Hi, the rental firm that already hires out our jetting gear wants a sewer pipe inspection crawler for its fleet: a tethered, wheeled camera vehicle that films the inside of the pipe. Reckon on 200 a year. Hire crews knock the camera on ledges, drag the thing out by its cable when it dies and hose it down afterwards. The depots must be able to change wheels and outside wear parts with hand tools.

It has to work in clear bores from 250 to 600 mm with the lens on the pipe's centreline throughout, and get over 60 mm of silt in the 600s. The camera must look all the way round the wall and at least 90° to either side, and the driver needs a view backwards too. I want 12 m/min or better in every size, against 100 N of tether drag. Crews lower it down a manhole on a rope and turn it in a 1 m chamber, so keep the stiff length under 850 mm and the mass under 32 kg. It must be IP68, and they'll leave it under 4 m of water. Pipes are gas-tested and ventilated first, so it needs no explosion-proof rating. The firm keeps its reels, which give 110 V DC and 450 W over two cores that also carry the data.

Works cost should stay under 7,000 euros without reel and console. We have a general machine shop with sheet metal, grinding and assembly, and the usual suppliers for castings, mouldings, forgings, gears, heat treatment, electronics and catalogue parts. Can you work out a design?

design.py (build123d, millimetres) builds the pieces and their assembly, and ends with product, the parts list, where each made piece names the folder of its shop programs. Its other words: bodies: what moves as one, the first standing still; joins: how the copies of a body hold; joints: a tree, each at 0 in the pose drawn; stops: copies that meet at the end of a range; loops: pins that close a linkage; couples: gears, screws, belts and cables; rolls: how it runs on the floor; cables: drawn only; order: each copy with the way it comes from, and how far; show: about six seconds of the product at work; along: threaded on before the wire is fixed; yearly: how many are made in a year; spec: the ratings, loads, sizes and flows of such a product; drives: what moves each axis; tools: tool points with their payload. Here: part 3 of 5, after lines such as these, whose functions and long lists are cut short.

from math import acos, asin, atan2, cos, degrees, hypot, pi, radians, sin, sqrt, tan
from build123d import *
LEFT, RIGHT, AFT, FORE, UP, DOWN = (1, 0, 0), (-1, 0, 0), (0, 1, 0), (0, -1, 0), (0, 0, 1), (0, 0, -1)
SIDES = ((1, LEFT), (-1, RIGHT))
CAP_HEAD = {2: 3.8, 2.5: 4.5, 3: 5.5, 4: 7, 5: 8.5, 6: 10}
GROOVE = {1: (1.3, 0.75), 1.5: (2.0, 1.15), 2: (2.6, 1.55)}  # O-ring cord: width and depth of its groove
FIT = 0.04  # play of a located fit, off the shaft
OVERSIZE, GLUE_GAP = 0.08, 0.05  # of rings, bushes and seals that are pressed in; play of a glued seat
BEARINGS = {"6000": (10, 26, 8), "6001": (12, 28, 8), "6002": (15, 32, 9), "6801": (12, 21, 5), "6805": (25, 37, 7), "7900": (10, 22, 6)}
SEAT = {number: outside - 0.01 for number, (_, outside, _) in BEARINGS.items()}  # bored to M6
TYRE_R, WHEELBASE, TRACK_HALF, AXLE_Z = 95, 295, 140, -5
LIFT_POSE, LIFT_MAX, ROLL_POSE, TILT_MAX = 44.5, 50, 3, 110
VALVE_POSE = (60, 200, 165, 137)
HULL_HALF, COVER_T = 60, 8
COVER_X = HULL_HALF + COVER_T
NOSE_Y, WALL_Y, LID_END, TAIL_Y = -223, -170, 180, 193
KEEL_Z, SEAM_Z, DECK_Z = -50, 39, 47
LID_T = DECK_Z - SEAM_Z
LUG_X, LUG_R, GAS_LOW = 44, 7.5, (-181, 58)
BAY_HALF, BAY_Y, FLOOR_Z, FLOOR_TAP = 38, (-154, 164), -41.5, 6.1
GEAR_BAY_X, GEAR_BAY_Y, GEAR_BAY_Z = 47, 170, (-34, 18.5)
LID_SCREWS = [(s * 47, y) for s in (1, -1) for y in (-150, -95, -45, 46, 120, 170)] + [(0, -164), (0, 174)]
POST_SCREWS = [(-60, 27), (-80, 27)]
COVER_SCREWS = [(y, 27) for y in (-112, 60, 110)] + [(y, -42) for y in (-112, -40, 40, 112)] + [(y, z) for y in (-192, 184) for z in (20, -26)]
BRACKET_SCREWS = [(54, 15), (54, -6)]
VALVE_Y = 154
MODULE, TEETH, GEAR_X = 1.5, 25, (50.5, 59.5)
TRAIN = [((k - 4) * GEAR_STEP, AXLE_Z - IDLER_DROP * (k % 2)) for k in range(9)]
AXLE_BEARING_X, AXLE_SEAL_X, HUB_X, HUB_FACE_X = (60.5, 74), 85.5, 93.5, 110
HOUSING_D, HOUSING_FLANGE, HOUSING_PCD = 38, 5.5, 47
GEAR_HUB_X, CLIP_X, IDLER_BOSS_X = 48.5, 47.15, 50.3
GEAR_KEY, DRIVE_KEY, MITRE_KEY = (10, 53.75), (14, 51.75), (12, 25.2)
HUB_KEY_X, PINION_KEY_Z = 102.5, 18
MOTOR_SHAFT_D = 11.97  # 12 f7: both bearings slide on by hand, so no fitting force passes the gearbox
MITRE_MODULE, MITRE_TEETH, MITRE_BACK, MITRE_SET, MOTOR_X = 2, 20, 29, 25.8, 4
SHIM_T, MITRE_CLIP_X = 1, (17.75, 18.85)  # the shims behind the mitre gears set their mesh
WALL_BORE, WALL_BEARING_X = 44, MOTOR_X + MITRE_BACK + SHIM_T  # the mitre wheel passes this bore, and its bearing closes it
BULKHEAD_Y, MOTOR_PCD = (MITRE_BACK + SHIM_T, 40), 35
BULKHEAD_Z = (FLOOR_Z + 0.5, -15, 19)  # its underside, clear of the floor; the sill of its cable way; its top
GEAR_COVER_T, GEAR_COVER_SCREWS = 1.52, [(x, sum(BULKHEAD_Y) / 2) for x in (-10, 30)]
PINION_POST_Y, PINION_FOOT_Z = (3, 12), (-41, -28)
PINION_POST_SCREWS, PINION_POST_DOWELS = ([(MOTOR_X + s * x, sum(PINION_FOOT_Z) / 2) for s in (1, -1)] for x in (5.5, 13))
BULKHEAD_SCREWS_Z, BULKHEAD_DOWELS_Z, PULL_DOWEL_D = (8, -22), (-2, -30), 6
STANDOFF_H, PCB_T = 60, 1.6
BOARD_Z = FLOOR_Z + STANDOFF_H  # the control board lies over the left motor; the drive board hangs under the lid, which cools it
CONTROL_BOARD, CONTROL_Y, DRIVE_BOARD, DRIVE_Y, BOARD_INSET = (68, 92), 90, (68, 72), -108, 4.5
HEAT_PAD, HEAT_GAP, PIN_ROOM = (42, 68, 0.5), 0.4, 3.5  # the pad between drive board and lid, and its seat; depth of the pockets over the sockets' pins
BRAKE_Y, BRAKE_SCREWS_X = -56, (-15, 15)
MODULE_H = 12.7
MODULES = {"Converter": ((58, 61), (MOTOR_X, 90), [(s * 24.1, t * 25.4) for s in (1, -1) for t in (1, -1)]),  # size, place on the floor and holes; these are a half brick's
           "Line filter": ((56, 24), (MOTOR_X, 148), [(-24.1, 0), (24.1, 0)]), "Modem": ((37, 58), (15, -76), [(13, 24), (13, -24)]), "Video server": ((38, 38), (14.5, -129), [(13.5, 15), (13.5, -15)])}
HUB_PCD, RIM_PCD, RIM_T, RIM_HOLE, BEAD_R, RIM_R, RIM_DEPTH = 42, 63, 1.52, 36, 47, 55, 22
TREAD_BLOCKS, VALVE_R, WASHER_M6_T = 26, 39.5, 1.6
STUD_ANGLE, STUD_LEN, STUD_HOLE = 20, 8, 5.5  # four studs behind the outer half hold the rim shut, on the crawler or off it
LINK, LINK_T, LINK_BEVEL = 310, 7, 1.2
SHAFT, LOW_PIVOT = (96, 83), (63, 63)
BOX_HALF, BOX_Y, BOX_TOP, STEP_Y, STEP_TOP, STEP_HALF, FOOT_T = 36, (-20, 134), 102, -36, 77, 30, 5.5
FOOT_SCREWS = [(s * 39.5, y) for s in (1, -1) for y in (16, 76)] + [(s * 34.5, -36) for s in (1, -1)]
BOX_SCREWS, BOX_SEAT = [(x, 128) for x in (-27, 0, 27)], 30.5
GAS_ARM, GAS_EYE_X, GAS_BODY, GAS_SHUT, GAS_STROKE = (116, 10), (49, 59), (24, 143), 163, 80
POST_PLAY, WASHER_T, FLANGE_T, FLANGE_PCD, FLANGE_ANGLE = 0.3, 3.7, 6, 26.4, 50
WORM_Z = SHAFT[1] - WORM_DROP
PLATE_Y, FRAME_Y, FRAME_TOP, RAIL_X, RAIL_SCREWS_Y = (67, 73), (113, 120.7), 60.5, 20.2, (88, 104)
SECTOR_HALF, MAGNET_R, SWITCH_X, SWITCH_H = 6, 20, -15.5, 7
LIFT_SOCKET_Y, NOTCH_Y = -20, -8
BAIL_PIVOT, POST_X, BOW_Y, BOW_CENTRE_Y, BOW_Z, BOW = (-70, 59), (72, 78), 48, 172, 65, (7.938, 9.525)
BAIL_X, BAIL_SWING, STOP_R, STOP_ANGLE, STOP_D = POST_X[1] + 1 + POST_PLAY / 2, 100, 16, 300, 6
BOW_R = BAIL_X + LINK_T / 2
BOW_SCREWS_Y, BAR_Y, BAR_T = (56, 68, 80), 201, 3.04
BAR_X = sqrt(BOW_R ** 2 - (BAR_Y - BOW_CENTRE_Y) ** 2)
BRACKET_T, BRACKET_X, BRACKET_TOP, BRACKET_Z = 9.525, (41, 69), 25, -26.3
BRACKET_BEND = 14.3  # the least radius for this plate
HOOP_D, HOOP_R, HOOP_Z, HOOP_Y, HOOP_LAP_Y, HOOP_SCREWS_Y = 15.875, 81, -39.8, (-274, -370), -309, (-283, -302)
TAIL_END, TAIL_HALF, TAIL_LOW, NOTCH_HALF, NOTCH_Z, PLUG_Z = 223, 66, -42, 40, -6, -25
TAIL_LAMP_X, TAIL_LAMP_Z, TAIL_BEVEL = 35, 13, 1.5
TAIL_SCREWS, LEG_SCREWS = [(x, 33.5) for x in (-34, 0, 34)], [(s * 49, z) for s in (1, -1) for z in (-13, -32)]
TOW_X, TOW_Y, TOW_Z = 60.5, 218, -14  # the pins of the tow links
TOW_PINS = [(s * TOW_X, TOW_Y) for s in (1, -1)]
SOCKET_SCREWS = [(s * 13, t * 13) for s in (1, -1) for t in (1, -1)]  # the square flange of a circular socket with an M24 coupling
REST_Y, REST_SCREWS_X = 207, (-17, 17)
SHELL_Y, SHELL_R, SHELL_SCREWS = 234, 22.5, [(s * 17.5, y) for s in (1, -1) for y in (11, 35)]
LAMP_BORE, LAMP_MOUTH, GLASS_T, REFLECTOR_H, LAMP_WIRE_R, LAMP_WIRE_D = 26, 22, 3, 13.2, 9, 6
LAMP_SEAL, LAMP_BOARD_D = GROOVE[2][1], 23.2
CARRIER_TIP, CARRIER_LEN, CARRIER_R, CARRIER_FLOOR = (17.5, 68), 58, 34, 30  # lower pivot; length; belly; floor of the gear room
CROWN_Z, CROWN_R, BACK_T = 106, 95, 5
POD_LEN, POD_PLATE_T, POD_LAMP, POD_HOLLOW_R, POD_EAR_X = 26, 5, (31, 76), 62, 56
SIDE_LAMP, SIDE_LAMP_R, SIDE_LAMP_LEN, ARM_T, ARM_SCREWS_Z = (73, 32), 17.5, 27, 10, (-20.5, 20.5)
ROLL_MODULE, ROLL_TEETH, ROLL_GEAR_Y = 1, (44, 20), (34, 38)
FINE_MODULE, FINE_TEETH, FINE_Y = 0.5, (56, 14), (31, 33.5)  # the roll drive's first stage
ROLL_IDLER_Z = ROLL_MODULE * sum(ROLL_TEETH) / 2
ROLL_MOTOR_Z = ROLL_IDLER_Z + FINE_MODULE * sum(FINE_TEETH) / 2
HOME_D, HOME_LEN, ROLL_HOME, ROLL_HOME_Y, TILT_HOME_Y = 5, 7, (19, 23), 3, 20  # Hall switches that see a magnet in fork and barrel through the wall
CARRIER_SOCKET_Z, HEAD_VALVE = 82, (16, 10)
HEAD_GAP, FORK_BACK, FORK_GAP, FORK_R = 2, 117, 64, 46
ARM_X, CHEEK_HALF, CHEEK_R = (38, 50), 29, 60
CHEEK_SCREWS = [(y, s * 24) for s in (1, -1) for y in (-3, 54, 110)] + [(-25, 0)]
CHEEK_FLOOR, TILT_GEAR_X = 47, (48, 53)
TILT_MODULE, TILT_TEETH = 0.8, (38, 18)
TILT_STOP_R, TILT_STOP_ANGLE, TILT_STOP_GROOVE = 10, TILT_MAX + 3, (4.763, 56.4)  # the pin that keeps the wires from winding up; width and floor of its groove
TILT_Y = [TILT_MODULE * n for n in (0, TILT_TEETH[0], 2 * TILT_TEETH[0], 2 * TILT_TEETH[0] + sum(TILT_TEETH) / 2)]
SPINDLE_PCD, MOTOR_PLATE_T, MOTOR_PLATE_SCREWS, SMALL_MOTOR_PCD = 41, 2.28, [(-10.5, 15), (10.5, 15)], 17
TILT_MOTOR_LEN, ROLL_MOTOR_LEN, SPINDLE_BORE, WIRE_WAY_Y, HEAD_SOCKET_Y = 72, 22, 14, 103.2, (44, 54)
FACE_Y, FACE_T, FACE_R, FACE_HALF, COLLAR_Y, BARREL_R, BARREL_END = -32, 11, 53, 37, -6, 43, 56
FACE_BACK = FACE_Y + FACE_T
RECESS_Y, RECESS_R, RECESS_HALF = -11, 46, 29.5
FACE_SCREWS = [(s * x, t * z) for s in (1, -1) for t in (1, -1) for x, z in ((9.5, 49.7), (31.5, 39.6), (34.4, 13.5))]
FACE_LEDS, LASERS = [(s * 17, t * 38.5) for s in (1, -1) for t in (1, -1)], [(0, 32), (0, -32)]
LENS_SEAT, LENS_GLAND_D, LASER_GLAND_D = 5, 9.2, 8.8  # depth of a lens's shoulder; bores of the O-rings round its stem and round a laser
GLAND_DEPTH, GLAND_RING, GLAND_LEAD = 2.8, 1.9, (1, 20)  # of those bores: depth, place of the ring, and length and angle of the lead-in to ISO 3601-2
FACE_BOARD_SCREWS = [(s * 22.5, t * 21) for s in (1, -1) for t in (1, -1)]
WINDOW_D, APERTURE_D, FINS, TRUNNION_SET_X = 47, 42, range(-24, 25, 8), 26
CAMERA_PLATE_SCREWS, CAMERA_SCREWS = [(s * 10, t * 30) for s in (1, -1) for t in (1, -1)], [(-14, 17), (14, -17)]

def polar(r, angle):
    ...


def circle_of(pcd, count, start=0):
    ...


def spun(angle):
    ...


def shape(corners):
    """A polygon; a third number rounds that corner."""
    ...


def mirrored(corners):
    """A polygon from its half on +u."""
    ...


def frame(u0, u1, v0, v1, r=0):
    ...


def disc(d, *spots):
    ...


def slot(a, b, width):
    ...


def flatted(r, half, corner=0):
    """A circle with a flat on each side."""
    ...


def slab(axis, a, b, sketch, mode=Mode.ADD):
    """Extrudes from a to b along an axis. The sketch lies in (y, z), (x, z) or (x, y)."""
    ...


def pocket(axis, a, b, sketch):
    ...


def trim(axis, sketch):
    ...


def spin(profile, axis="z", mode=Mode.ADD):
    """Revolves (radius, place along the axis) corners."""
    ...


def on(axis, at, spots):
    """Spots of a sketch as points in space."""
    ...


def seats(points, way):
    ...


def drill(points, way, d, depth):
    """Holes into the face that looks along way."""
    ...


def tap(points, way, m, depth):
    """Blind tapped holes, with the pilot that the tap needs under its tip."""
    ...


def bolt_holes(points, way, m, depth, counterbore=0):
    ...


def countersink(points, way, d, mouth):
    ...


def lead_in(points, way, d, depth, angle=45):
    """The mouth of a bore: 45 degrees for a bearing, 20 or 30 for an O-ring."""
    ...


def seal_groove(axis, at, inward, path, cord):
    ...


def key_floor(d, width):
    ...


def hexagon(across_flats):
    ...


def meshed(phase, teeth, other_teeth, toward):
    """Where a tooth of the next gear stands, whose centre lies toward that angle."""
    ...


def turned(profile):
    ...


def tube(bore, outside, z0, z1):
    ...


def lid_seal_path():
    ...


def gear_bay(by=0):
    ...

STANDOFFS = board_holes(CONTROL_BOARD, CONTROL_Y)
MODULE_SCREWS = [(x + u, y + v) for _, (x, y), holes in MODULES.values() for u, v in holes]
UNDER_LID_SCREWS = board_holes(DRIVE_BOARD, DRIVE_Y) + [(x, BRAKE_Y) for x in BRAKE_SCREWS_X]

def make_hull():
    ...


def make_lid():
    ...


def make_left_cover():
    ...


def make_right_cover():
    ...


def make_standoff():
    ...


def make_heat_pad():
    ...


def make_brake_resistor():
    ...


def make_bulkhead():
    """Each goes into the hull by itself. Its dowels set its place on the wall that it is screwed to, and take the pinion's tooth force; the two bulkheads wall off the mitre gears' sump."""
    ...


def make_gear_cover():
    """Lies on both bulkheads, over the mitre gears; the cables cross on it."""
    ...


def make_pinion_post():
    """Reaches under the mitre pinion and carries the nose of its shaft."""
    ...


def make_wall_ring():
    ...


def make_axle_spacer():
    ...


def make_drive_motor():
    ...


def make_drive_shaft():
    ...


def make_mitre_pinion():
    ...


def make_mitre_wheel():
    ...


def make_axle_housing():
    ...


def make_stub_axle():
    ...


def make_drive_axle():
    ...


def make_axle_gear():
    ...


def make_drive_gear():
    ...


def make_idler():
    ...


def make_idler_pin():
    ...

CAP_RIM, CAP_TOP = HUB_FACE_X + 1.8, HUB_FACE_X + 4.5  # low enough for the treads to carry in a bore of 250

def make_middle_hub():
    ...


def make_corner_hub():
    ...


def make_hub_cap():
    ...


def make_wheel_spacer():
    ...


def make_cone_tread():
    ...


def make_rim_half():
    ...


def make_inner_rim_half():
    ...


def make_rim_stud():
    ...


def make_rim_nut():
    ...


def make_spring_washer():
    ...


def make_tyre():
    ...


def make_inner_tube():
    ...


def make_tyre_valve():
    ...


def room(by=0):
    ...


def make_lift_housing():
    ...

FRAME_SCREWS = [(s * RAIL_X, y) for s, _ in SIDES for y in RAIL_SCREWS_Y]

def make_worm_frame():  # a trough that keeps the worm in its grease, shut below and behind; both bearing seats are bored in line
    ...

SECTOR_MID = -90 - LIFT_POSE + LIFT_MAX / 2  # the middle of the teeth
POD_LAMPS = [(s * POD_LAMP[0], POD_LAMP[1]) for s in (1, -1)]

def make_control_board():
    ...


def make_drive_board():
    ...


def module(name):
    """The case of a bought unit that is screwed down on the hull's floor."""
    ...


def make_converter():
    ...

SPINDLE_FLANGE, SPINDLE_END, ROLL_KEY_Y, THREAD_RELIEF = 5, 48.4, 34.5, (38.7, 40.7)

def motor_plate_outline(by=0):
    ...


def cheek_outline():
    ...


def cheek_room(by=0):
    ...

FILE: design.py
def make_fork():
    with BuildPart() as p:
        with BuildSketch(Plane.XZ.offset(-FORK_BACK)) as base:
            Circle(FORK_R)
            Rectangle(2 * ARM_X[1], 2 * CHEEK_HALF)
            fillet([v for v in base.vertices() if abs(v.X) < FORK_R], 6)
        extrude(amount=FORK_BACK - FORK_GAP)
        trim("x", shape([(FORK_GAP, 33), (FORK_GAP + 20, FORK_R + 0.5), (FORK_BACK, FORK_R + 0.5), (FORK_BACK, -FORK_R - 0.5), (FORK_GAP + 20, -FORK_R - 0.5), (FORK_GAP, -33)]))
        slab("x", -ARM_X[1], ARM_X[1], cheek_outline())
        pocket("z", -CHEEK_HALF, CHEEK_HALF, frame(-ARM_X[0], ARM_X[0], -60, FORK_GAP, 6))
        drill([(0, FORK_BACK, 0)], AFT, 50, SPINDLE_FLANGE)
        seal_groove("y", FORK_BACK - SPINDLE_FLANGE, -1, disc(26), 1.5)
        tap(on("y", FORK_BACK - SPINDLE_FLANGE, circle_of(SPINDLE_PCD, 4, 45)), AFT, 3, 6)
        drill([(0, FORK_BACK, 0)], AFT, SPINDLE_BORE, FORK_BACK - TILT_Y[3])
        drill(on("y", FORK_BACK, [ROLL_HOME]), AFT, 4, 2.5)
        for s, way in SIDES:
            pocket("x", s * CHEEK_FLOOR, s * ARM_X[1], cheek_room())
            seal_groove("x", s * ARM_X[1], -s, cheek_room(2.6), 1.5)
            tap(on("x", s * ARM_X[1], CHEEK_SCREWS), way, 2.5, 7.2)
            drill([(s * CHEEK_FLOOR, 0, 0)], way, SEAT["6801"], 5)
            drill([(s * CHEEK_FLOOR, 0, 0)], way, 18, CHEEK_FLOOR - ARM_X[0] - 0.9)
            drill([(s * CHEEK_FLOOR, 0, 0)], way, 12.6, CHEEK_FLOOR - ARM_X[0])
            lead_in([(s * CHEEK_FLOOR, 0, 0)], way, SEAT["6801"], 0.4)
            lead_in([(s * (CHEEK_FLOOR - 5), 0, 0)], way, 18, 0.4)
        # left cheek: tilt motor and idlers; right cheek: the wires
        pocket("x", CHEEK_FLOOR - MOTOR_PLATE_T, CHEEK_FLOOR, Pos(TILT_Y[3], 0) * Rot(0, 0, -90) * motor_plate_outline(0.5))
        drill([(CHEEK_FLOOR, TILT_Y[3], 0)], LEFT, 26, 2 * CHEEK_FLOOR)
        tap(on("x", CHEEK_FLOOR - MOTOR_PLATE_T, [(TILT_Y[3] + v, u) for u, v in MOTOR_PLATE_SCREWS]), LEFT, 3, 5.5)
        drill(on("x", CHEEK_FLOOR, [(y, 0) for y in TILT_Y[1:3]]), LEFT, 5, 6.5)
        drill([(-CHEEK_FLOOR, WIRE_WAY_Y, 0)], RIGHT, 12, CHEEK_FLOOR)
        drill([(-CHEEK_FLOOR, TILT_HOME_Y, 0)], RIGHT, HOME_D, HOME_LEN + 0.5)
    return p.part


CHEEK_SEAT = ARM_X[1] + 1.5  # the screws' heads stay inside the cheeks' round


def tilt_stop_groove():
    with BuildSketch() as s:
        SlotArc(Edge.make_three_point_arc(*[polar(TILT_STOP_R, k * TILT_STOP_ANGLE) for k in (-1, 0, 1)]), TILT_STOP_GROOVE[0])
    return s.sketch


def make_cheek_cover():
    with BuildPart() as p:
        slab("x", ARM_X[1], CHEEK_R, cheek_outline())
        with BuildPart(mode=Mode.INTERSECT):  # the bevel round the nose
            slab("x", ARM_X[1], CHEEK_R, frame(0, FORK_BACK, -CHEEK_HALF, CHEEK_HALF))
            revolve(Plane.XY * shape([(ARM_X[1], 0), (ARM_X[1], -CHEEK_HALF - 1), (ARM_X[1] + 4.5, -CHEEK_HALF - 1), (CHEEK_R + 1, 5.5 - CHEEK_HALF), (CHEEK_R + 1, 0)]), Axis.X)
        trim("y", disc(2 * CHEEK_R))
        pocket("x", ARM_X[1], TILT_GEAR_X[1] + 1, cheek_room())
        pocket("x", ARM_X[1], TILT_STOP_GROOVE[1], tilt_stop_groove())
        bolt_holes(on("x", CHEEK_R, CHEEK_SCREWS), LEFT, 2.5, CHEEK_R - ARM_X[1], CHEEK_R - CHEEK_SEAT)
    return p.part


BARREL = [(0, FACE_BACK), (FACE_R, FACE_BACK), (FACE_R, COLLAR_Y - 5), (FACE_R - 5, COLLAR_Y), (BARREL_R, COLLAR_Y), (BARREL_R, BARREL_END - 12), (27, BARREL_END), (0, BARREL_END)]


def face_seal_path():
    return flatted(RECESS_R + 1.9, RECESS_HALF + 1.9, 7.9)


def fin_floor(x):
    return round(sqrt(BARREL_R ** 2 - x ** 2) - 5.5)


def make_barrel():
    with BuildPart() as p:
        spin(BARREL, "y")
        trim("z", frame(-FACE_HALF, FACE_HALF, -60, 70))
        for x in FINS:  # cooling grooves
            for s in (1, -1):
                pocket("z", s * fin_floor(x), s * FACE_R, slot((x, COLLAR_Y + 5), (x, BARREL_END + 5), 4.8))
        pocket("y", FACE_BACK, RECESS_Y, flatted(RECESS_R, RECESS_HALF, 6))
        pocket("y", RECESS_Y, BARREL_END - 10, frame(-22, 22, -24, 24, 7.5))
        seal_groove("y", FACE_BACK, 1, face_seal_path(), 1.5)
        tap(on("y", FACE_BACK, FACE_SCREWS), FORE, 2, 5)
        tap(on("y", RECESS_Y, CAMERA_PLATE_SCREWS), FORE, 2.5, 5)
        for s, way in SIDES:
            drill([(s * FACE_HALF, 0, 0)], way, 10, FACE_HALF - 22)
            lead_in([(s * FACE_HALF, 0, 0)], way, 10, 0.8, 30)
            drill([(s * TRUNNION_SET_X, RECESS_Y, 0)], FORE, 4, -RECESS_Y)
        drill([(-FACE_HALF, TILT_HOME_Y, 0)], RIGHT, 4, 2.5)
    return p.part


WINDOW_Y = FACE_Y + 2 + GROOVE[1.5][1]
WINDOW_RING = tube(APERTURE_D, WINDOW_D + OVERSIZE, 0, FACE_BACK - WINDOW_Y - GLASS_T)  # pressed in flush; the face board backs it


def make_faceplate():
    with BuildPart() as p:
        slab("y", FACE_Y, FACE_BACK, flatted(FACE_R, FACE_HALF))
        chamfer(p.faces().sort_by(Axis.Y)[0].edges(), 5)
        drill([(0, FACE_Y, 0)], FORE, APERTURE_D, FACE_T)
        countersink([(0, FACE_Y, 0)], FORE, APERTURE_D, APERTURE_D + 3)
        drill([(0, FACE_BACK, 0)], AFT, WINDOW_D, FACE_T - 2)
        drill(on("y", FACE_Y, FACE_LEDS), FORE, 7, FACE_T)
        drill(on("y", FACE_Y, FACE_LEDS), FORE, 11, LENS_SEAT)
        drill(on("y", FACE_Y + LENS_SEAT, FACE_LEDS), FORE, LENS_GLAND_D, GLAND_DEPTH)  # O-ring round the lens's stem
        lead_in(on("y", FACE_Y + LENS_SEAT, FACE_LEDS), FORE, LENS_GLAND_D, *GLAND_LEAD)
        countersink(on("y", FACE_Y, FACE_LEDS), FORE, 11, 12.4)
        drill(on("y", FACE_Y, LASERS), FORE, 6.5, FACE_T)
        drill(on("y", FACE_BACK, LASERS), AFT, LASER_GLAND_D, GLAND_DEPTH)  # O-ring round the laser; the face board shuts it in
        lead_in(on("y", FACE_BACK, LASERS), AFT, LASER_GLAND_D, *GLAND_LEAD)
        bolt_holes(on("y", FACE_Y, FACE_SCREWS), FORE, 2, FACE_T, 5)
        tap(on("y", FACE_BACK, FACE_BOARD_SCREWS), AFT, 2, 4.5)
    return p.part


def make_window_ring():
    return turned(WINDOW_RING)


def make_led_lens():
    return turned([(0, 0), (2.5, 0), (3.45, 1.5), (3.45, 4.5), (5.47, 4.5), (5.47, 8.5), (0, 8.5)])


def make_camera_plate():
    with BuildPart() as p:
        slab("z", 0, MOTOR_PLATE_T, frame(-18, 18, -35, 35, 4))
        drill([(0, 0, MOTOR_PLATE_T)], UP, 31, MOTOR_PLATE_T)
        bolt_holes(on("z", MOTOR_PLATE_T, CAMERA_PLATE_SCREWS + CAMERA_SCREWS), UP, 2.5, MOTOR_PLATE_T)
    return p.part


def make_zoom_camera():
    with BuildPart() as p:
        slab("z", -54, 0, frame(-17, 17, -21, 20.5, 3))
        spin([(0, 0), (15, 0), (15, 13), (12.5, 13), (11, 11), (7, 11), (0, 12.5)])
        drill(on("z", 0, CAMERA_SCREWS), UP, 2.5, 5)
    return p.part


CAMERA_SLEEVE = tube(22.1, LAMP_BORE - FIT, 0, TAIL_END - 3 - LAMP_SEAL - GLASS_T - TAIL_Y)  # the seat of the rear camera's glass


def make_camera_sleeve():
    return turned(CAMERA_SLEEVE)


def make_rear_camera():
    return turned([(0, 0), (11, 0), (11, 22), (7, 22), (5, 20), (0, 21)])

# ---------------------------------------------------------------- tail
def tail_seal_path():
    half = TAIL_LAMP_X + LAMP_BORE / 2 + 2.4
    return frame(-half, half, TAIL_LAMP_Z - 15.4, TAIL_LAMP_Z + 15.4, 15)


TAIL_PORTS = [(x, TAIL_LAMP_Z) for x in (-TAIL_LAMP_X, 0, TAIL_LAMP_X)]


def make_tail_block():
    side = [(NOTCH_HALF, NOTCH_Z, 6), (NOTCH_HALF, TAIL_LOW), (TAIL_HALF - 1, TAIL_LOW), (TAIL_HALF, TAIL_LOW + 1), (TAIL_HALF, SEAM_Z - 6), (HULL_HALF - LID_T, DECK_Z)]
    with BuildPart() as p:
        slab("y", TAIL_Y, TAIL_END, mirrored(side))
        chamfer([e for e in p.faces().sort_by(Axis.Y)[-1].edges() if e.center().Z > SEAM_Z - 6 or abs(e.center().X) > TAIL_HALF - 0.1], TAIL_BEVEL)
        for s, _ in SIDES:  # each leg is hollowed to a clevis for its tow link
            pocket("y", TAIL_Y + 8, TAIL_END, frame(s * 28, s * (2 * TOW_X - TAIL_HALF), TAIL_LOW - 8, NOTCH_Z, 4))
        pocket("y", TOW_Y - 8, TAIL_END, frame(-TAIL_HALF, TAIL_HALF, TOW_Z - 3, TOW_Z + 3))
        bolt_holes(on("z", TAIL_LOW, TOW_PINS), DOWN, 5, TOW_Z - TAIL_LOW)
        tap(on("z", TOW_Z + 3, TOW_PINS), DOWN, 5, 10.5)
        drill(on("y", TAIL_Y, TAIL_PORTS), FORE, LAMP_BORE, TAIL_END - TAIL_Y - 3)
        drill(on("y", TAIL_END, TAIL_PORTS), AFT, LAMP_MOUTH, 3)
        countersink(on("y", TAIL_END, TAIL_PORTS), AFT, LAMP_MOUTH, LAMP_MOUTH + 4.4)
        seal_groove("y", TAIL_Y, 1, tail_seal_path(), 1.5)
        bolt_holes(on("y", TAIL_END, TAIL_SCREWS), AFT, 4, TAIL_END - TAIL_Y, 6.5)
        bolt_holes(on("y", TAIL_Y + 8, LEG_SCREWS), AFT, 5, 8)
        tap(on("z", DECK_Z, [(x, REST_Y) for x in REST_SCREWS_X]), UP, 3, 7)
    return p.part


REST_TOP = BOW_Z - BAR_T


def make_bail_rest():
    with BuildPart() as p:
        slab("z", DECK_Z, REST_TOP, frame(-48, 48, REST_Y - 13, REST_Y + 13))
        chamfer(p.faces().sort_by(Axis.Z)[-1].edges(), 4)
        bolt_holes(on("z", REST_TOP, [(x, REST_Y) for x in REST_SCREWS_X]), UP, 3, REST_TOP - DECK_Z, REST_TOP - DECK_Z - 4)
    return p.part


def make_tether_socket():
    with BuildPart() as p:
        slab("z", 0, 3, frame(-17, 17, -17, 17, 3))
        spin([(0, -16), (10.9, -16), (10.9, 3), (12, 3), (12, 20), (0, 20)])
        bolt_holes(on("z", 3, SOCKET_SCREWS), UP, 3, 3)
    return p.part


def make_tether_plug():
    start = SHELL_Y - TAIL_Y
    return turned([(12, 8), (17.5, 8), (17.5, 13), (16, 14), (16, 24), (17.5, 25), (17.5, 29), (16, 30), (16, start - 0.5), (12, start - 0.5), (12, start + 6), (13.5, start + 6), (13.5, start + 10), (10, start + 10), (10, start + 18),
                   (5, start + 18), (5, 26), (0, 26), (0, 20), (12, 20)])


SHELL_LEN, SHELL_SEAT, SHELL_NOTCH = 63, 5.5, 6.35
SHELL_OUTSIDE = [(0, 0), (SHELL_R - 1.5, 0), (SHELL_R, 1.5), (SHELL_R, 42), (11.5, SHELL_LEN), (0, SHELL_LEN)]
SHELL_BORE = [(0, 0), (12, 0), (12, 5.9), (13.7, 5.9), (13.7, 44), (9, 44), (9, SHELL_LEN), (0, SHELL_LEN)]
SHELL_VENTS = [(Vector(x, 0, z) * SHELL_R + (0, 23, 0), (x, 0, z)) for x, z in (polar(1, 55), polar(1, 125))]


def shell_half(s):
    with BuildPart() as p:
        spin(SHELL_OUTSIDE, "y")
        spin(SHELL_BORE, "y", Mode.SUBTRACT)
        pocket("z", s * 0.2, -s * SHELL_R, frame(-30, 30, -1, SHELL_LEN + 1))
        if s > 0:
            bolt_holes(on("z", SHELL_R, SHELL_SCREWS), UP, 3, SHELL_R)
            for x, y in SHELL_SCREWS:
                pocket("z", SHELL_SEAT, SHELL_R, slot((x, y), (2 * x, y), SHELL_NOTCH))
            for spot, way in SHELL_VENTS:
                drill([spot], way, 3, 10)
        else:
            tap(on("z", -0.2, SHELL_SCREWS), UP, 3, 6)
    return p.part


def make_upper_shell():
    return shell_half(1)


def make_lower_shell():
    return shell_half(-1)


GUARD_Y, GUARD_LEN, GUARD_WIRE, GRIP = 44, 300, 2.5, (385, 455)
TETHER = FilletPolyline((0, 0, 0), (0, 45, 0), (0, 250, -64), (0, 330, -64), (0, 370, -69), (0, 500, -69), radius=150)  # straight in the shell, then down to the floor
QUICK_R, QUICK_LEN, ROPE_D, FERRULE_LEN = 9.5, 30, 2.5, 15


def tether_section(length):
    share = length / TETHER.length
    return Plane(TETHER @ share, x_dir=LEFT, z_dir=TETHER % share)


def make_spring_guard():
    ring = lambda r, length: Wire.make_circle(r, tether_section(length))
    coils = [ring(r, (k + share) * GUARD_WIRE) for k in range(int(GUARD_LEN / GUARD_WIRE)) for r, share in ((8.2, 0), (9, 0.3), (9, 0.7))]
    with BuildPart() as p:
        add(Solid.make_loft(coils + [ring(8.2, GUARD_LEN)], ruled=True))
        add(Solid.make_loft([ring(9 - GUARD_WIRE, length) for length in range(0, GUARD_LEN + 1, 10)], ruled=True), mode=Mode.SUBTRACT)
    return p.part


def make_ferrule():  # crimped on both legs of a tow rope
    with BuildPart() as p:
        slab("z", 0, FERRULE_LEN, slot((-ROPE_D / 2, 0), (ROPE_D / 2, 0), ROPE_D + 3))
        pocket("z", 0, FERRULE_LEN, slot((-ROPE_D / 2, 0), (ROPE_D / 2, 0), ROPE_D + 0.1))
    return p.part


def make_quick_link():
    with BuildPart() as p:
        path = slot((0, 0), (0, QUICK_LEN), 2 * QUICK_R).wires()[0]
        sweep(Plane(path @ 0, z_dir=path % 0) * disc(5), path)
        slab("y", 7, 23, shape([(QUICK_R + u, v) for u, v in circle_of(9, 6)]))
    return p.part


def make_deck_valve():
    with BuildPart() as p:
        spin([(1.5, -7), (4, -7), (4, 0), (6.5, 0), (6.5, 1.5), (4, 2.5), (4, 13), (0, 13), (0, 10), (1.5, 10)])
        slab("z", 13, 26, shape(circle_of(13, 6)))
        slab("z", 26, 28.5, disc(11))
        pocket("z", 28, 28.5, disc(9.4) - disc(8.6))  # the screw in its cap
        cross_recess(28.5, 4.6)
    return p.part


def make_lift_socket():
    with BuildPart() as p:
        spin([(0, -5), (6, -5), (6, 0), (7.5, 0), (7.5, 3), (6, 3), (6, 12), (0, 12)])
    return p.part


def make_lift_plug():
    return turned([(6, 4), (7.5, 4), (7.5, 14), (6.5, 14), (6.5, 16), (7, 16), (7, 24), (5, 28), (5, 32), (0, 32), (0, 12), (6, 12)])


# ---------------------------------------------------------------- bail and hoop
STOP_PIN = (BAIL_PIVOT[0] + polar(STOP_R, STOP_ANGLE)[0], BAIL_PIVOT[1] + polar(STOP_R, STOP_ANGLE)[1])


def bail_post_outline():
    y, z = BAIL_PIVOT
    with BuildSketch() as s:
        add(shape([(POST_SCREWS[0][0] + 7, 20, 3), (POST_SCREWS[1][0] - 7, 20, 3), (POST_SCREWS[1][0] - 7, 36), (y - 12, z), (y + 12, z), (POST_SCREWS[0][0] + 7, 36)]))
        add(disc(24, BAIL_PIVOT))
    return s.sketch


def bail_post(s):
    with BuildPart() as p:
        slab("x", s * POST_X[0], s * POST_X[1], bail_post_outline())
        slab("x", s * COVER_X, s * POST_X[0], bail_post_outline() & frame(-100, 0, 0, 35))
        bolt_holes(on("x", s * POST_X[1], POST_SCREWS), (s, 0, 0), 4, POST_X[1] - COVER_X)
        drill([(s * POST_X[1], *BAIL_PIVOT)], (s, 0, 0), 5, POST_X[1] - POST_X[0])
        drill([(s * POST_X[1], *STOP_PIN)], (s, 0, 0), STOP_D, POST_X[1] - POST_X[0])
    return p.part


def make_left_bail_post():
    return bail_post(1)


def make_right_bail_post():
    return bail_post(-1)


def make_bail_arm():
    y, z = BAIL_PIVOT
    top = BOW_Z + BOW[1]
    with BuildPart() as p:
        with BuildSketch(Plane.YZ):
            add(shape([(y, z - 10), (BOW_SCREWS_Y[-1] + 8, z - 10), (BOW_SCREWS_Y[-1] + 8, BOW_Z), (BOW_Y - 1.5, BOW_Z), (BOW_Y - 1.5, top), (y, z + 12.5)]))
            add(disc(25, BAIL_PIVOT))
            add(Pos(y, z) * shape([(0, 0), polar(12, 135), polar(18, 180), polar(18, STOP_ANGLE - BAIL_SWING - degrees(asin(STOP_D / 2 / STOP_R)))]))  # the heel that meets the stop pin
            add(disc(200, (-5, z - 101)), mode=Mode.SUBTRACT)  # arch over the middle wheel
        extrude(amount=LINK_T / 2, both=True)
        drill([(LINK_T / 2, y, z)], LEFT, 12, LINK_T)
        tap(on("z", BOW_Z, [(0, y) for y in BOW_SCREWS_Y]), UP, 3, 8)
    return p.part


def make_stop_pin():
    with BuildPart() as p:
        spin(tube(STOP_D - 2.4, STOP_D + FIT, 0, 12))
        pocket("z", 0, 12, frame(-0.4, 0.4, -STOP_D, 0))
    return p.part


def u_path(r, ends, centre):
    with BuildLine() as line:
        Line((r, ends), (r, centre))
        ThreePointArc((r, centre), (0, centre + (r if centre > ends else -r)), (-r, centre))
        Line((-r, centre), (-r, ends))
    return line.wires()[0]


def make_bail_bow():
    with BuildPart() as p:
        sweep(Plane.XZ.offset(-BOW_Y) * frame(BOW_R - BOW[0] / 2, BOW_R + BOW[0] / 2, 0, BOW[1]), u_path(BOW_R, BOW_Y, BOW_CENTRE_Y))
        bolt_holes(on("z", BOW[1], [(s * BOW_R, y) for s, _ in SIDES for y in BOW_SCREWS_Y]), UP, 3, BOW[1], 3.2)
        drill(on("z", BOW[1], [(s * BAR_X, BAR_Y) for s, _ in SIDES]), UP, 3, BOW[1])
    return p.part


def make_bail_bar():
    with BuildPart() as p:
        slab("z", 0, BAR_T, frame(-BAR_X - 4.5, BAR_X + 4.5, -6, 6, 3))
        bolt_holes(on("z", BAR_T, [(-BAR_X, 0), (BAR_X, 0)]), UP, 3, BAR_T)
    return p.part


def hoop_rod():
    with BuildPart() as p:
        sweep(Plane.XZ.offset(-HOOP_Y[0]) * disc(HOOP_D, (HOOP_R, 0)), u_path(HOOP_R, *HOOP_Y))
    return p.part


def make_hoop():
    with BuildPart() as p:
        add(hoop_rod())
        pocket("z", BRACKET_Z - BRACKET_T - HOOP_Z, HOOP_D, frame(-100, 100, HOOP_LAP_Y - 0.5, HOOP_Y[0] + 1))
        drill(on("z", HOOP_D, [(s * HOOP_R, y) for s, _ in SIDES for y in HOOP_SCREWS_Y]), UP, 5, 2 * HOOP_D)
    return p.part


TONGUE_X = (HOOP_R - 10, HOOP_R + 10)  # wide enough beside the screws to carry the whole crawler
BRACKET_FOOT = [(BRACKET_X[1], NOSE_Y - BRACKET_T - BRACKET_BEND), (TONGUE_X[1], -260, 6), (TONGUE_X[1], HOOP_LAP_Y, 3), (TONGUE_X[0], HOOP_LAP_Y, 3), (TONGUE_X[0], -275, 8), (BRACKET_X[0], -249, 4)]  # the inner edge clears the head as it rolls with the lift down


def hoop_bracket(s):
    t, r = BRACKET_T, BRACKET_BEND
    with BuildPart() as p:
        slab("x", s * BRACKET_X[0], s * TONGUE_X[1], shape([(NOSE_Y, BRACKET_TOP), (NOSE_Y, BRACKET_Z - t, r + t), (HOOP_LAP_Y, BRACKET_Z - t), (HOOP_LAP_Y, BRACKET_Z), (NOSE_Y - t, BRACKET_Z, r), (NOSE_Y - t, BRACKET_TOP)]))
        trim("z", shape([(s * c[0], *c[1:]) for c in [(BRACKET_X[0], NOSE_Y), (BRACKET_X[1], NOSE_Y), *BRACKET_FOOT]]))
        trim("y", shape([(s * c[0], *c[1:]) for c in [(BRACKET_X[0], -40), (100, -40), (100, -10), (BRACKET_X[1], -10), (BRACKET_X[1], BRACKET_TOP, 4), (BRACKET_X[0], BRACKET_TOP, 4)]]))
        bolt_holes(on("y", NOSE_Y - t, [(s * x, z) for x, z in BRACKET_SCREWS]), FORE, 6, t)
        bolt_holes(on("z", BRACKET_Z, [(s * HOOP_R, y) for y in HOOP_SCREWS_Y]), UP, 5, t)
    return p.part


def make_left_bracket():
    return hoop_bracket(1)


def make_right_bracket():
    return hoop_bracket(-1)


# ---------------------------------------------------------------- standard parts
def cross_recess(top, width):
    wing = shape([(-width / 2, top), (width / 2, top), (width / 6, top - width / 2), (-width / 6, top - width / 2)])
    for plane in (Plane.XZ, Plane.YZ):
        extrude(plane * wing, amount=width / 10, both=True, mode=Mode.SUBTRACT)


def screw(name):
    """An ISO screw by its name, such as ISO4762 M4x12."""
    kind, size = name.split(" M")
    m, length = map(float, size.split("x"))
    r, tip = m / 2, [(0, -length), (0.38 * m, -length), (m / 2, 0.12 * m - length)]
    head, top, key = {
        "ISO4762": ([(r, 0), (CAP_HEAD[m] / 2, 0), (CAP_HEAD[m] / 2, 0.9 * m), (CAP_HEAD[m] / 2 - 0.1 * m, m)], m, 0.8 * m),
        "ISO7380": ([(r, 0), (0.95 * m - (m > 5) * 0.45, 0), (0.95 * m - (m > 5) * 0.45, 0.08 * m), (0.75 * m, 0.36 * m), (0.42 * m, 0.55 * m)], 0.55 * m, 0.62 * m),
        "ISO10642": ([(r, -0.62 * m), (1.12 * m, 0)], 0, 0.62 * m),
        "ISO7045": ([(r, 0), (m, 0), (m, 0.38 * m), (0.58 * m, 0.84 * m)], 0.84 * m, None),
        "ISO7046": ([(r, -0.54 * m), (0.93 * m, -0.11 * m), (0.93 * m, 0)], 0, None),
        "ISO4026": ([(r, 0)], 0, 0.5 * m)}[kind]
    with BuildPart() as p:
        spin(tip + head + [(0, top)])
        pocket("z", top - 0.45 * m, top, hexagon(key)) if key else cross_recess(top, 1.04 * m)
    return p.part


def bearing_ring(number, outer):
    bore, outside, width = BEARINGS[number]
    race = bore + 0.32 * (outside - bore)
    seat, free, bevel = (outside / 2, race / 2 + 0.3, -0.3) if outer else ((bore - 0.008) / 2, race / 2, 0.3)  # a bore's tolerance lies under its size
    return turned([(free, 0), (seat + bevel, 0), (seat, 0.3), (seat, width - 0.3), (seat + bevel, width), (free, width)])


def lip_seal(shaft, outside, width):
    """Two lips back to back: one keeps the water out, one the air in."""
    r, big = shaft / 2, (outside + OVERSIZE) / 2
    half = [(r - 0.1, 0.2 * width), (r + 0.8, 0), (r + 1.2, 0), (r + 1.2, 0.38 * width), (big - 1, 0.38 * width), (big - 1, 0), (big, 0)]
    return turned(half + [(u, width - z) for u, z in reversed(half)] + [(r + 0.5, width / 2)])


def o_ring(bore, cord=1.5):
    with BuildPart() as p:
        Torus((bore + cord) / 2, cord / 2)
    return p.part


def laid_o_ring(path, cord):
    """An O-ring as it lies in its groove, on the groove's floor at z = 0."""
    wire = Pos(0, 0, cord / 2) * path.faces()[0].outer_wire()
    with BuildPart() as p:
        sweep(Plane(wire @ 0, z_dir=wire % 0) * disc(cord), wire)
    return p.part


def key(width, length):
    """DIN 6885 A, lying along z with its underside on x = 0."""
    with BuildPart() as p:
        slab("x", 0, width, slot((0, (width - length) / 2), (0, (length - width) / 2), width))
    return p.part


def square_key(width, length):
    """DIN 6885 B."""
    with BuildPart() as p:
        slab("x", 0, width, frame(-width / 2, width / 2, -length / 2, length / 2))
    return p.part


def dowel(length):
    return turned([(0, 0), (1.6, 0), (2, 0.4), (2, length - 0.4), (1.6, length), (0, length)])


def make_pull_dowel():
    with BuildPart() as p:
        spin([(0, 0), (PULL_DOWEL_D / 2 - 0.4, 0), (PULL_DOWEL_D / 2, 1.2), (PULL_DOWEL_D / 2, 19.5), (PULL_DOWEL_D / 2 - 0.5, 20), (0, 20)])
        drill([(0, 0, 20)], UP, 4, 6)
    return p.part


def make_mitre_clip():
    with BuildPart() as p:
        spin(tube(14.3, 18.7, 0, 1))
        slab("z", 0, 1, disc(3.6, (-9.1, 2.6), (-9.1, -2.6)))
        drill(on("z", 1, [(-9.1, 2.6), (-9.1, -2.6)]), UP, 1.7, 1)
        pocket("z", 0, 1, frame(-12, 0, -0.7, 0.7))
    return p.part


def make_e_clip():
    with BuildPart() as p:
        spin(tube(12, 23, 0, 1.3))
        pocket("z", 0, 1.3, shape([(0, -5), (6, -5), (12, -7), (12, 7), (6, 5), (0, 5)]))
    return p.part


def plain(bore, outside, length):
    return turned(tube(bore, outside, 0, length))


# ---------------------------------------------------------------- where things stand
def facing(point, way, x_way):
    return Location(Plane(point, x_dir=x_way, z_dir=way))


def across(s):
    """For round pieces on an axis along x: their z points to side s, their y up."""
    return facing((0, 0, 0), (s, 0, 0), (0, s, 0))


def up(z):
    return Pos(0, 0, z)


def each(piece, frames, *inner):
    """A copy in every frame, at every inner place."""
    return [outer * at * piece for outer in (frames if isinstance(frames, list) else [frames]) for at in inner or [Location()]]


def screws(name, frames, points, way):
    return each(screw(STANDARD[name]), frames, *seats(points, way))


def both_sides(name, at, x, spots):
    return each(screw(STANDARD[name]), at, *[seat for s, way in SIDES for seat in seats(on("x", s * x, spots), way)])


FLIP, HALF_TURN = Rot(180, 0, 0), Rot(0, 180, 0)
ALONG, FORWARD = facing((0, 0, 0), AFT, LEFT), facing((0, 0, 0), FORE, LEFT)
HULL = up(TYRE_R - AXLE_Z)
UPPER, LOWER = (HULL * Pos(0, *pivot) * Rot(-LIFT_POSE, 0, 0) for pivot in (SHAFT, LOW_PIVOT))
UPPER_TIP, LOWER_TIP = ((link * Pos(0, -LINK, 0)).position for link in (UPPER, LOWER))
CARRIER = Pos(0, LOWER_TIP.Y - CARRIER_TIP[0], LOWER_TIP.Z - CARRIER_TIP[1])
ROLLED = CARRIER * Rot(0, -ROLL_POSE, 0)
HEAD = ROLLED * Pos(0, -HEAD_GAP - FORK_BACK, 0)
GAS_FOOT, GAS_HEAD = (HULL * Pos(0, *GAS_LOW)).position, (UPPER * Pos(0, -GAS_ARM[0], GAS_ARM[1])).position
GAS_LINE, GAS_X = GAS_HEAD - GAS_FOOT, sum(GAS_EYE_X) / 2

PHASE = {4: 0}  # where a tooth of each gear of a train stands
for k in (5, 6, 7, 8, 3, 2, 1, 0):
    last = k - 1 if k > 4 else k + 1
    PHASE[k] = meshed(PHASE[last], TEETH, TEETH, degrees(atan2(TRAIN[k][1] - TRAIN[last][1], TRAIN[k][0] - TRAIN[last][0])))


def station(s, k, about=0):
    tooth = 360 / TEETH
    return HULL * across(s) * Pos(*TRAIN[k]) * spun(PHASE[k] + tooth * round((about - PHASE[k]) / tooth))


CORNERS = [station(s, k, about) for (s, k), about in zip(((1, 0), (1, 8), (-1, 0), (-1, 8)), VALVE_POSE)]
MIDDLES = [station(s, 4) for s, _ in SIDES]
AXLES = CORNERS + MIDDLES
HOUSINGS = [HULL * across(s) * Pos(*TRAIN[k]) for s, k in ((1, 0), (1, 8), (-1, 0), (-1, 8), (1, 4), (-1, 4))]
IDLER_AT = [station(s, k) for s, _ in SIDES for k in range(9) if k % 4]
DRIVES = [HULL, HULL * spun(180)]
MOTORS = [at * facing((MOTOR_X, BULKHEAD_Y[1], AXLE_Z), FORE, UP) for at in DRIVES]
PINIONS = [at * facing((MOTOR_X, 0, AXLE_Z), AFT, UP) for at in DRIVES]
RIMS = [at * up(TRACK_HALF) for at in CORNERS]
STUDS = [at * Pos(spot) * FLIP for at in RIMS for spot in circle_of(RIM_PCD, 4, STUD_ANGLE)]
SHAFT_AT = HULL * Pos(0, *SHAFT) * across(1)
UNDER_LID = HULL * up(SEAM_Z) * HALF_TURN
SHAFT_ENDS = [HULL * Pos(0, *SHAFT) * across(s) for s, _ in SIDES]
FLANGES = [SHAFT_ENDS[0], SHAFT_ENDS[1] * spun(180 - 2 * FLANGE_ANGLE)]
WORM_AT = HULL * facing((0, 0, WORM_Z), AFT, UP)
BAIL_AT = (HULL * Pos(0, *BAIL_PIVOT)).position


def pivots(point, x):
    return [Pos(point) * across(s) * up(x) for s, _ in SIDES]


POSTS = pivots(LOWER.position, BOX_HALF) + pivots(LOWER_TIP, BOX_HALF)
SLEEVES = pivots(UPPER_TIP, BOX_HALF) + pivots(BAIL_AT, POST_X[1])
EYES = pivots(GAS_FOOT, LUG_X) + pivots(GAS_HEAD, LUG_X)
ARMS = [CARRIER * Pos(s * SIDE_LAMP[0], 0, SIDE_LAMP[1]) * Rot(0, 90 - 90 * s, 0) for s, _ in SIDES]
TAIL_GLASS = [HULL * facing((x, TAIL_END - 3, z), AFT, RIGHT if x < 0 else LEFT) for x, z in TAIL_PORTS]
LAMPS = [CARRIER * facing((x, -POD_LEN, z), FORE, LEFT if x > 0 else RIGHT) for x, z in POD_LAMPS] + [at * FORWARD * up(SIDE_LAMP_LEN) for at in ARMS] + TAIL_GLASS[::2]
PORTS = LAMPS + [TAIL_GLASS[1]]
ROLL_MOTOR = CARRIER * facing((0, CARRIER_FLOOR - MOTOR_PLATE_T, ROLL_MOTOR_Z), AFT, RIGHT)
ROLL_PHASE = meshed(-ROLL_POSE, *ROLL_TEETH, -90)
ROLL_IDLER_AT = CARRIER * Pos(0, 0, ROLL_IDLER_Z) * ALONG * spun(ROLL_PHASE)
ROLL_SHAFT = CARRIER * Pos(0, 0, ROLL_MOTOR_Z) * ALONG * spun(meshed(ROLL_PHASE, *FINE_TEETH, -90))
HOME_SWITCHES = [CARRIER * Pos(ROLL_HOME[0], ROLL_HOME_Y, ROLL_HOME[1]) * ALONG, HEAD * Pos(HOME_LEN + 0.5 - CHEEK_FLOOR, TILT_HOME_Y, 0) * across(-1)]
MAGNETS = [SHAFT_AT * Pos(*polar(MAGNET_R, SECTOR_MID), -SECTOR_HALF), HEAD * Pos(ROLL_HOME[0], FORK_BACK - 2.5, ROLL_HOME[1]) * ALONG, HEAD * Pos(2.5 - FACE_HALF, TILT_HOME_Y, 0) * across(-1)]  # potted in epoxy
TILT_MOTOR = HEAD * facing((CHEEK_FLOOR - MOTOR_PLATE_T, TILT_Y[3], 0), LEFT, DOWN)
TILT_PHASE = [0]
for other in (TILT_TEETH[0], *TILT_TEETH):
    TILT_PHASE.append(meshed(TILT_PHASE[-1], TILT_TEETH[0], other, 0))
TILT_AT = [HEAD * across(1) * Pos(y, 0, 0) * spun(phase) for y, phase in zip(TILT_Y, TILT_PHASE)]
TRUNNIONS = [TILT_AT[0], HEAD * across(-1) * spun(180)]
CHEEKS = [HEAD, HEAD * HALF_TURN]
LIFT_SOCKETS = [HULL * Pos(0, LIFT_SOCKET_Y, STEP_TOP), CARRIER * facing((0, CARRIER_LEN + BACK_T, CARRIER_SOCKET_Z), AFT, LEFT)]
SOCKET_AT, SHELL_AT = HULL * Pos(0, TAIL_Y, PLUG_Z) * ALONG, HULL * Pos(0, SHELL_Y, PLUG_Z)
GUARD_AT = SHELL_AT * Pos(0, GUARD_Y, 0)
QUICK_LINKS = [HULL * Pos(s * TOW_X, TOW_Y + QUICK_R - 5.05, TOW_Z) * Rot(0, 90 - 90 * s, 0) for s, _ in SIDES]
ROPE_EYES = [(at * Pos(0, QUICK_LEN + QUICK_R, 0)).position for at in QUICK_LINKS]
ROPE_ENDS = [(GUARD_AT * Pos(tether_section(GRIP[0]).origin) * Pos(s * 6, 0, 3)).position for s, _ in SIDES]
ROPES = [Location(Plane(eye, x_dir=(end - eye).cross(Vector(LEFT)), z_dir=end - eye)) for eye, end in zip(ROPE_EYES, ROPE_ENDS)]  # each tow rope lies along z
FERRULE_Z = (30, 165, 165 + FERRULE_LEN + 1)
SQUEEZED, CROSS_TOP = GROOVE[1.5][1], WASHER_T - 0.4  # a cross-recessed head is smaller than the cone washer's mouth

STANDARD = {
    "Lid screw": "ISO4762 M4x12", "Cover screw": "ISO4762 M4x12", "Post screw": "ISO4762 M4x25", "Bulkhead screw": "ISO4762 M4x12", "Drive motor screw": "ISO4762 M4x16",
    "Gear cover screw": "ISO7380 M3x6", "Pinion post screw": "ISO4762 M5x20",
    "Module screw": "ISO4762 M3x18", "Board screw": "ISO4762 M3x6", "Pinion set screw": "ISO4026 M4x6", "Mitre set screw": "ISO4026 M4x5", "Housing screw": "ISO4762 M3x10",
    "Axle screw": "ISO10642 M5x12", "Middle axle screw": "ISO10642 M5x16", "Hub cap screw": "ISO4762 M3x10", "Spacer screw": "ISO4762 M5x20", "Rim bolt": "ISO4762 M6x16",
    "Foot screw": "ISO4762 M3x10", "Long housing screw": "ISO4762 M3x35", "Frame screw": "ISO4762 M3x14", "Switch screw": "ISO4762 M2.5x12", "Worm plate screw": "ISO4762 M3x14",
    "Lift motor screw": "ISO10642 M3x10", "Worm set screw": "ISO4026 M4x4", "Flange screw": "ISO7045 M2.5x10", "Root screw": "ISO7046 M5x12",
    "Clamp screw": "ISO4762 M4x16", "Long pivot screw": "ISO7046 M5x45", "Short pivot screw": "ISO7046 M5x18", "Eye screw": "ISO7046 M5x25", "Back screw": "ISO4762 M2.5x8",
    "Pod bolt": "ISO4762 M4x16", "Pod screw": "ISO4762 M2.5x8", "Arm screw": "ISO4762 M3x10", "Lamp screw": "ISO4762 M4x20", "Head board screw": "ISO4762 M2.5x6",
    "Head motor screw": "ISO10642 M2.5x6", "Motor plate screw": "ISO7380 M3x6", "Roll set screw": "ISO4026 M2x3", "Tilt set screw": "ISO4026 M2.5x3",
    "Spindle screw": "ISO10642 M3x10", "Trunnion set screw": "ISO4026 M4x6", "Cheek screw": "ISO4762 M2.5x8", "Face screw": "ISO4762 M2x10", "Face board screw": "ISO4762 M2x5",
    "Camera screw": "ISO4762 M2.5x6", "Tail screw": "ISO4762 M4x30", "Tow screw": "ISO4762 M5x40", "Leg screw": "ISO4762 M5x16", "Rest screw": "ISO4762 M3x10", "Socket screw": "ISO4762 M3x8", "Shell screw": "ISO4762 M3x10",
    "Bow screw": "ISO4762 M3x12", "Bar screw": "ISO7380 M3x10", "Bracket screw": "ISO7380 M6x20", "Hoop screw": "ISO7380 M5x20"}

if __name__ == "__main__":
    assembly = Compound(children=[
        HULL * make_hull(),  # Hull-1
        HULL * make_lid(),  # Lid-1
        HULL * up(SEAM_Z - GROOVE[2][1]) * laid_o_ring(lid_seal_path(), 2),  # Lid O-ring-1
        *screws("Lid screw", HULL, on("z", DECK_Z - 4, LID_SCREWS), UP),  # Lid screw
        HULL * Pos(0, VALVE_Y, DECK_Z) * make_deck_valve(),  # Deck valve-1
        HULL * make_left_cover(),  # Left cover-1
        HULL * make_right_cover(),  # Right cover-1
        *each(laid_o_ring(gear_bay(2.8), 1.5), HULL, *[across(s) * up(HULL_HALF - SQUEEZED) for s, _ in SIDES]),  # Cover O-ring
        *both_sides("Cover screw", HULL, COVER_X - 4, COVER_SCREWS),  # Cover screw
        # electronics and motors
        *each(make_standoff(), HULL, *[Pos(x, y, FLOOR_Z) for x, y in STANDOFFS]),  # Standoff
        HULL * Pos(0, CONTROL_Y, BOARD_Z) * spun(180) * make_control_board(),  # Control board-1
        UNDER_LID * Pos(0, DRIVE_Y, 0) * make_drive_board(),  # Drive board-1
        HULL * Pos(0, DRIVE_Y, SEAM_Z + (HEAT_GAP - HEAT_PAD[2]) / 2) * make_heat_pad(),  # Heat pad-1
        UNDER_LID * Pos(0, BRAKE_Y, 0) * make_brake_resistor(),  # Brake resistor-1
        *each(screw(STANDARD["Board screw"]), HULL, *seats(on("z", BOARD_Z + PCB_T, STANDOFFS), UP), *seats(on("z", SEAM_Z - PCB_T, UNDER_LID_SCREWS), DOWN)),  # Board screw
        HULL * Pos(*MODULES["Converter"][1], FLOOR_Z) * make_converter(),  # Converter-1
        HULL * Pos(*MODULES["Line filter"][1], FLOOR_Z) * module("Line filter"),  # Line filter-1
        HULL * Pos(*MODULES["Modem"][1], FLOOR_Z) * module("Modem"),  # Modem-1
        HULL * Pos(*MODULES["Video server"][1], FLOOR_Z) * module("Video server"),  # Video server-1
        *screws("Module screw", HULL, on("z", FLOOR_Z + MODULE_H, MODULE_SCREWS), UP),  # Module screw
        *each(make_bulkhead(), DRIVES),  # Bulkhead
        *screws("Bulkhead screw", DRIVES, on("x", GEAR_BAY_X - 4, [(sum(BULKHEAD_Y) / 2, z) for z in BULKHEAD_SCREWS_Z]), LEFT),  # Bulkhead screw
        *each(make_pull_dowel(), DRIVES, *[Pos(BAY_HALF - 8, sum(BULKHEAD_Y) / 2, z) * across(1) for z in BULKHEAD_DOWELS_Z]),  # Bulkhead dowel
        HULL * up(BULKHEAD_Z[2]) * make_gear_cover(),  # Gear cover-1
        *screws("Gear cover screw", DRIVES, on("z", BULKHEAD_Z[2] + GEAR_COVER_T, GEAR_COVER_SCREWS), UP),  # Gear cover screw
        *each(make_pinion_post(), DRIVES),  # Pinion post
        *screws("Pinion post screw", DRIVES, on("y", BULKHEAD_Y[1], PINION_POST_SCREWS), AFT),  # Pinion post screw
        *each(dowel(12), DRIVES, *seats(on("y", BULKHEAD_Y[0] - 6, PINION_POST_DOWELS), AFT)),  # Post dowel
        *each(bearing_ring("6001", True), PINIONS, up(BULKHEAD_Y[0])),  # Pinion bearing outer
        *each(bearing_ring("6001", False), PINIONS, up(BULKHEAD_Y[0])),  # Pinion bearing inner
        *each(bearing_ring("6801", True), PINIONS, up(PINION_POST_Y[1] - 5)),  # Nose bearing outer
        *each(bearing_ring("6801", False), PINIONS, up(PINION_POST_Y[1] - 5)),  # Nose bearing inner
        *each(plain(12.1, 17, SHIM_T), PINIONS, up(MITRE_BACK)),  # Pinion shim
        *each(make_drive_motor(), MOTORS),  # Drive motor
        *each(make_drive_shaft(), MOTORS),  # Drive motor shaft
        *screws("Drive motor screw", MOTORS, on("z", BULKHEAD_Y[1] - BULKHEAD_Y[0], circle_of(MOTOR_PCD, 4, 45)), UP),  # Drive motor screw
        *each(make_mitre_pinion(), PINIONS),  # Mitre pinion
        *screws("Pinion set screw", PINIONS, [(0, MOTOR_SHAFT_D / 2 + 6, MITRE_SET)], AFT),  # Pinion set screw
        *each(square_key(4, 14), MOTORS, Pos(key_floor(12, 4), 0, PINION_KEY_Z)),  # Pinion key
        *each(make_mitre_wheel(), MIDDLES, up(MOTOR_X)),  # Mitre wheel
        *screws("Mitre set screw", MIDDLES, [(0, 12.5, MOTOR_X + MITRE_SET)], AFT),  # Mitre set screw
        *each(square_key(5, MITRE_KEY[0]), MIDDLES, Pos(key_floor(15, 5), 0, MITRE_KEY[1])),  # Mitre key
        *each(make_mitre_clip(), MIDDLES, up(MITRE_CLIP_X[1] - 1.05)),  # Mitre clip
        *each(plain(15.1, 21, SHIM_T), MIDDLES, up(MOTOR_X + MITRE_BACK)),  # Mitre shim
        *each(make_wall_ring(), HOUSINGS[4:]),  # Wall ring

        *each(bearing_ring("6002", True), HOUSINGS[4:], up(WALL_BEARING_X)),  # Wall bearing outer
        *each(bearing_ring("6002", False), HOUSINGS[4:], up(WALL_BEARING_X)),  # Wall bearing inner
        # axles and gear trains
        *each(make_axle_housing(), HOUSINGS),  # Axle housing
        *each(o_ring(35.5), HOUSINGS, up(64)),  # Housing O-ring
        *screws("Housing screw", HOUSINGS, on("z", COVER_X + HOUSING_FLANGE, circle_of(HOUSING_PCD, 6, 30)), UP),  # Housing screw
        *each(bearing_ring("6002", True), HOUSINGS, *map(up, AXLE_BEARING_X)),  # Axle bearing outer
        *each(bearing_ring("6002", False), HOUSINGS, *map(up, AXLE_BEARING_X)),  # Axle bearing inner
        *each(make_axle_spacer(), AXLES),  # Axle spacer
        *each(lip_seal(20, 32, 7), HOUSINGS, up(AXLE_SEAL_X + 7) * FLIP),  # Axle seal
        *each(make_stub_axle(), CORNERS),  # Stub axle
        *each(make_drive_axle(), MIDDLES),  # Drive axle
        *each(make_axle_gear(), CORNERS),  # Axle gear
        *each(make_drive_gear(), MIDDLES),  # Drive gear
        *each(square_key(5, GEAR_KEY[0]), CORNERS, Pos(key_floor(15, 5), 0, GEAR_KEY[1])),  # Gear key
        *each(square_key(5, DRIVE_KEY[0]), MIDDLES, Pos(key_floor(15, 5), 0, DRIVE_KEY[1])),  # Drive key
        *each(make_e_clip(), CORNERS, up(CLIP_X + 0.03)),  # Axle clip
        *each(make_idler(), IDLER_AT),  # Idler
        *each(make_idler_pin(), IDLER_AT),  # Idler pin
        *each(bearing_ring("6000", True), IDLER_AT, up(GEAR_X[0])),  # Idler bearing outer
        *each(bearing_ring("6000", False), IDLER_AT, up(GEAR_X[0])),  # Idler bearing inner
        # wheels
        *each(key(5, 16), AXLES, Pos(key_floor(16, 5), 0, HUB_KEY_X)),  # Hub key
        *each(make_corner_hub(), CORNERS),  # Corner hub
        *each(make_middle_hub(), MIDDLES),  # Middle hub
        *each(make_cone_tread(), AXLES),  # Cone tread
        *each(make_hub_cap(), MIDDLES),  # Hub cap
        *screws("Hub cap screw", MIDDLES, on("z", CAP_TOP - 2, circle_of(HUB_PCD, 5)), UP),  # Hub cap screw
        *screws("Axle screw", CORNERS, [(0, 0, HUB_FACE_X + 2 + WASHER_T)], UP),  # Axle screw
        *screws("Middle axle screw", MIDDLES, [(0, 0, CAP_TOP + WASHER_T)], UP),  # Middle axle screw
        *each(make_wheel_spacer(), CORNERS),  # Wheel spacer
        *screws("Spacer screw", CORNERS, on("z", HUB_FACE_X + 11, circle_of(HUB_PCD, 4)), UP),  # Spacer screw
        *each(make_rim_half(), RIMS),  # Rim half
        *each(make_inner_rim_half(), RIMS, FLIP),  # Inner rim half
        *each(make_rim_stud(), STUDS),  # Rim stud
        *each(plain(4.3, 9, 0.8), STUDS, up(RIM_T)),  # Stud washer
        *each(make_rim_nut(), STUDS, up(RIM_T + 0.8)),  # Rim nut
        *each(make_tyre(), HOUSINGS[:4], up(TRACK_HALF) * spun(-90)),  # Tyre
        *each(make_inner_tube(), RIMS),  # Inner tube
        *each(make_tyre_valve(), RIMS),  # Tyre valve
        *each(plain(6.4, 12, WASHER_M6_T), RIMS, *[Pos(x, y, RIM_T) for x, y in circle_of(RIM_PCD, 4, 45)]),  # Rim washer
        *each(make_spring_washer(), RIMS, *[Pos(x, y, RIM_T + WASHER_M6_T) for x, y in circle_of(RIM_PCD, 4, 45)]),  # Rim spring washer
        *screws("Rim bolt", RIMS, on("z", RIM_T + 2 * WASHER_M6_T, circle_of(RIM_PCD, 4, 45)), UP),  # Rim bolt
        # lift drive
        HULL * make_lift_housing(),  # Lift housing-1
        HULL * up(DECK_Z + SQUEEZED) * Rot(0, 180, 0) * laid_o_ring(room(2.8), 1.5),  # Lift O-ring-1
        *screws("Foot screw", HULL, on("z", DECK_Z + FOOT_T, FOOT_SCREWS), UP),  # Foot screw
        *screws("Long housing screw", HULL, on("z", DECK_Z + BOX_SEAT, BOX_SCREWS), UP),  # Long housing screw
        HULL * make_worm_frame(),  # Worm frame-1
        *screws("Frame screw", HULL, on("z", FRAME_TOP - 4, FRAME_SCREWS), UP),  # Frame screw
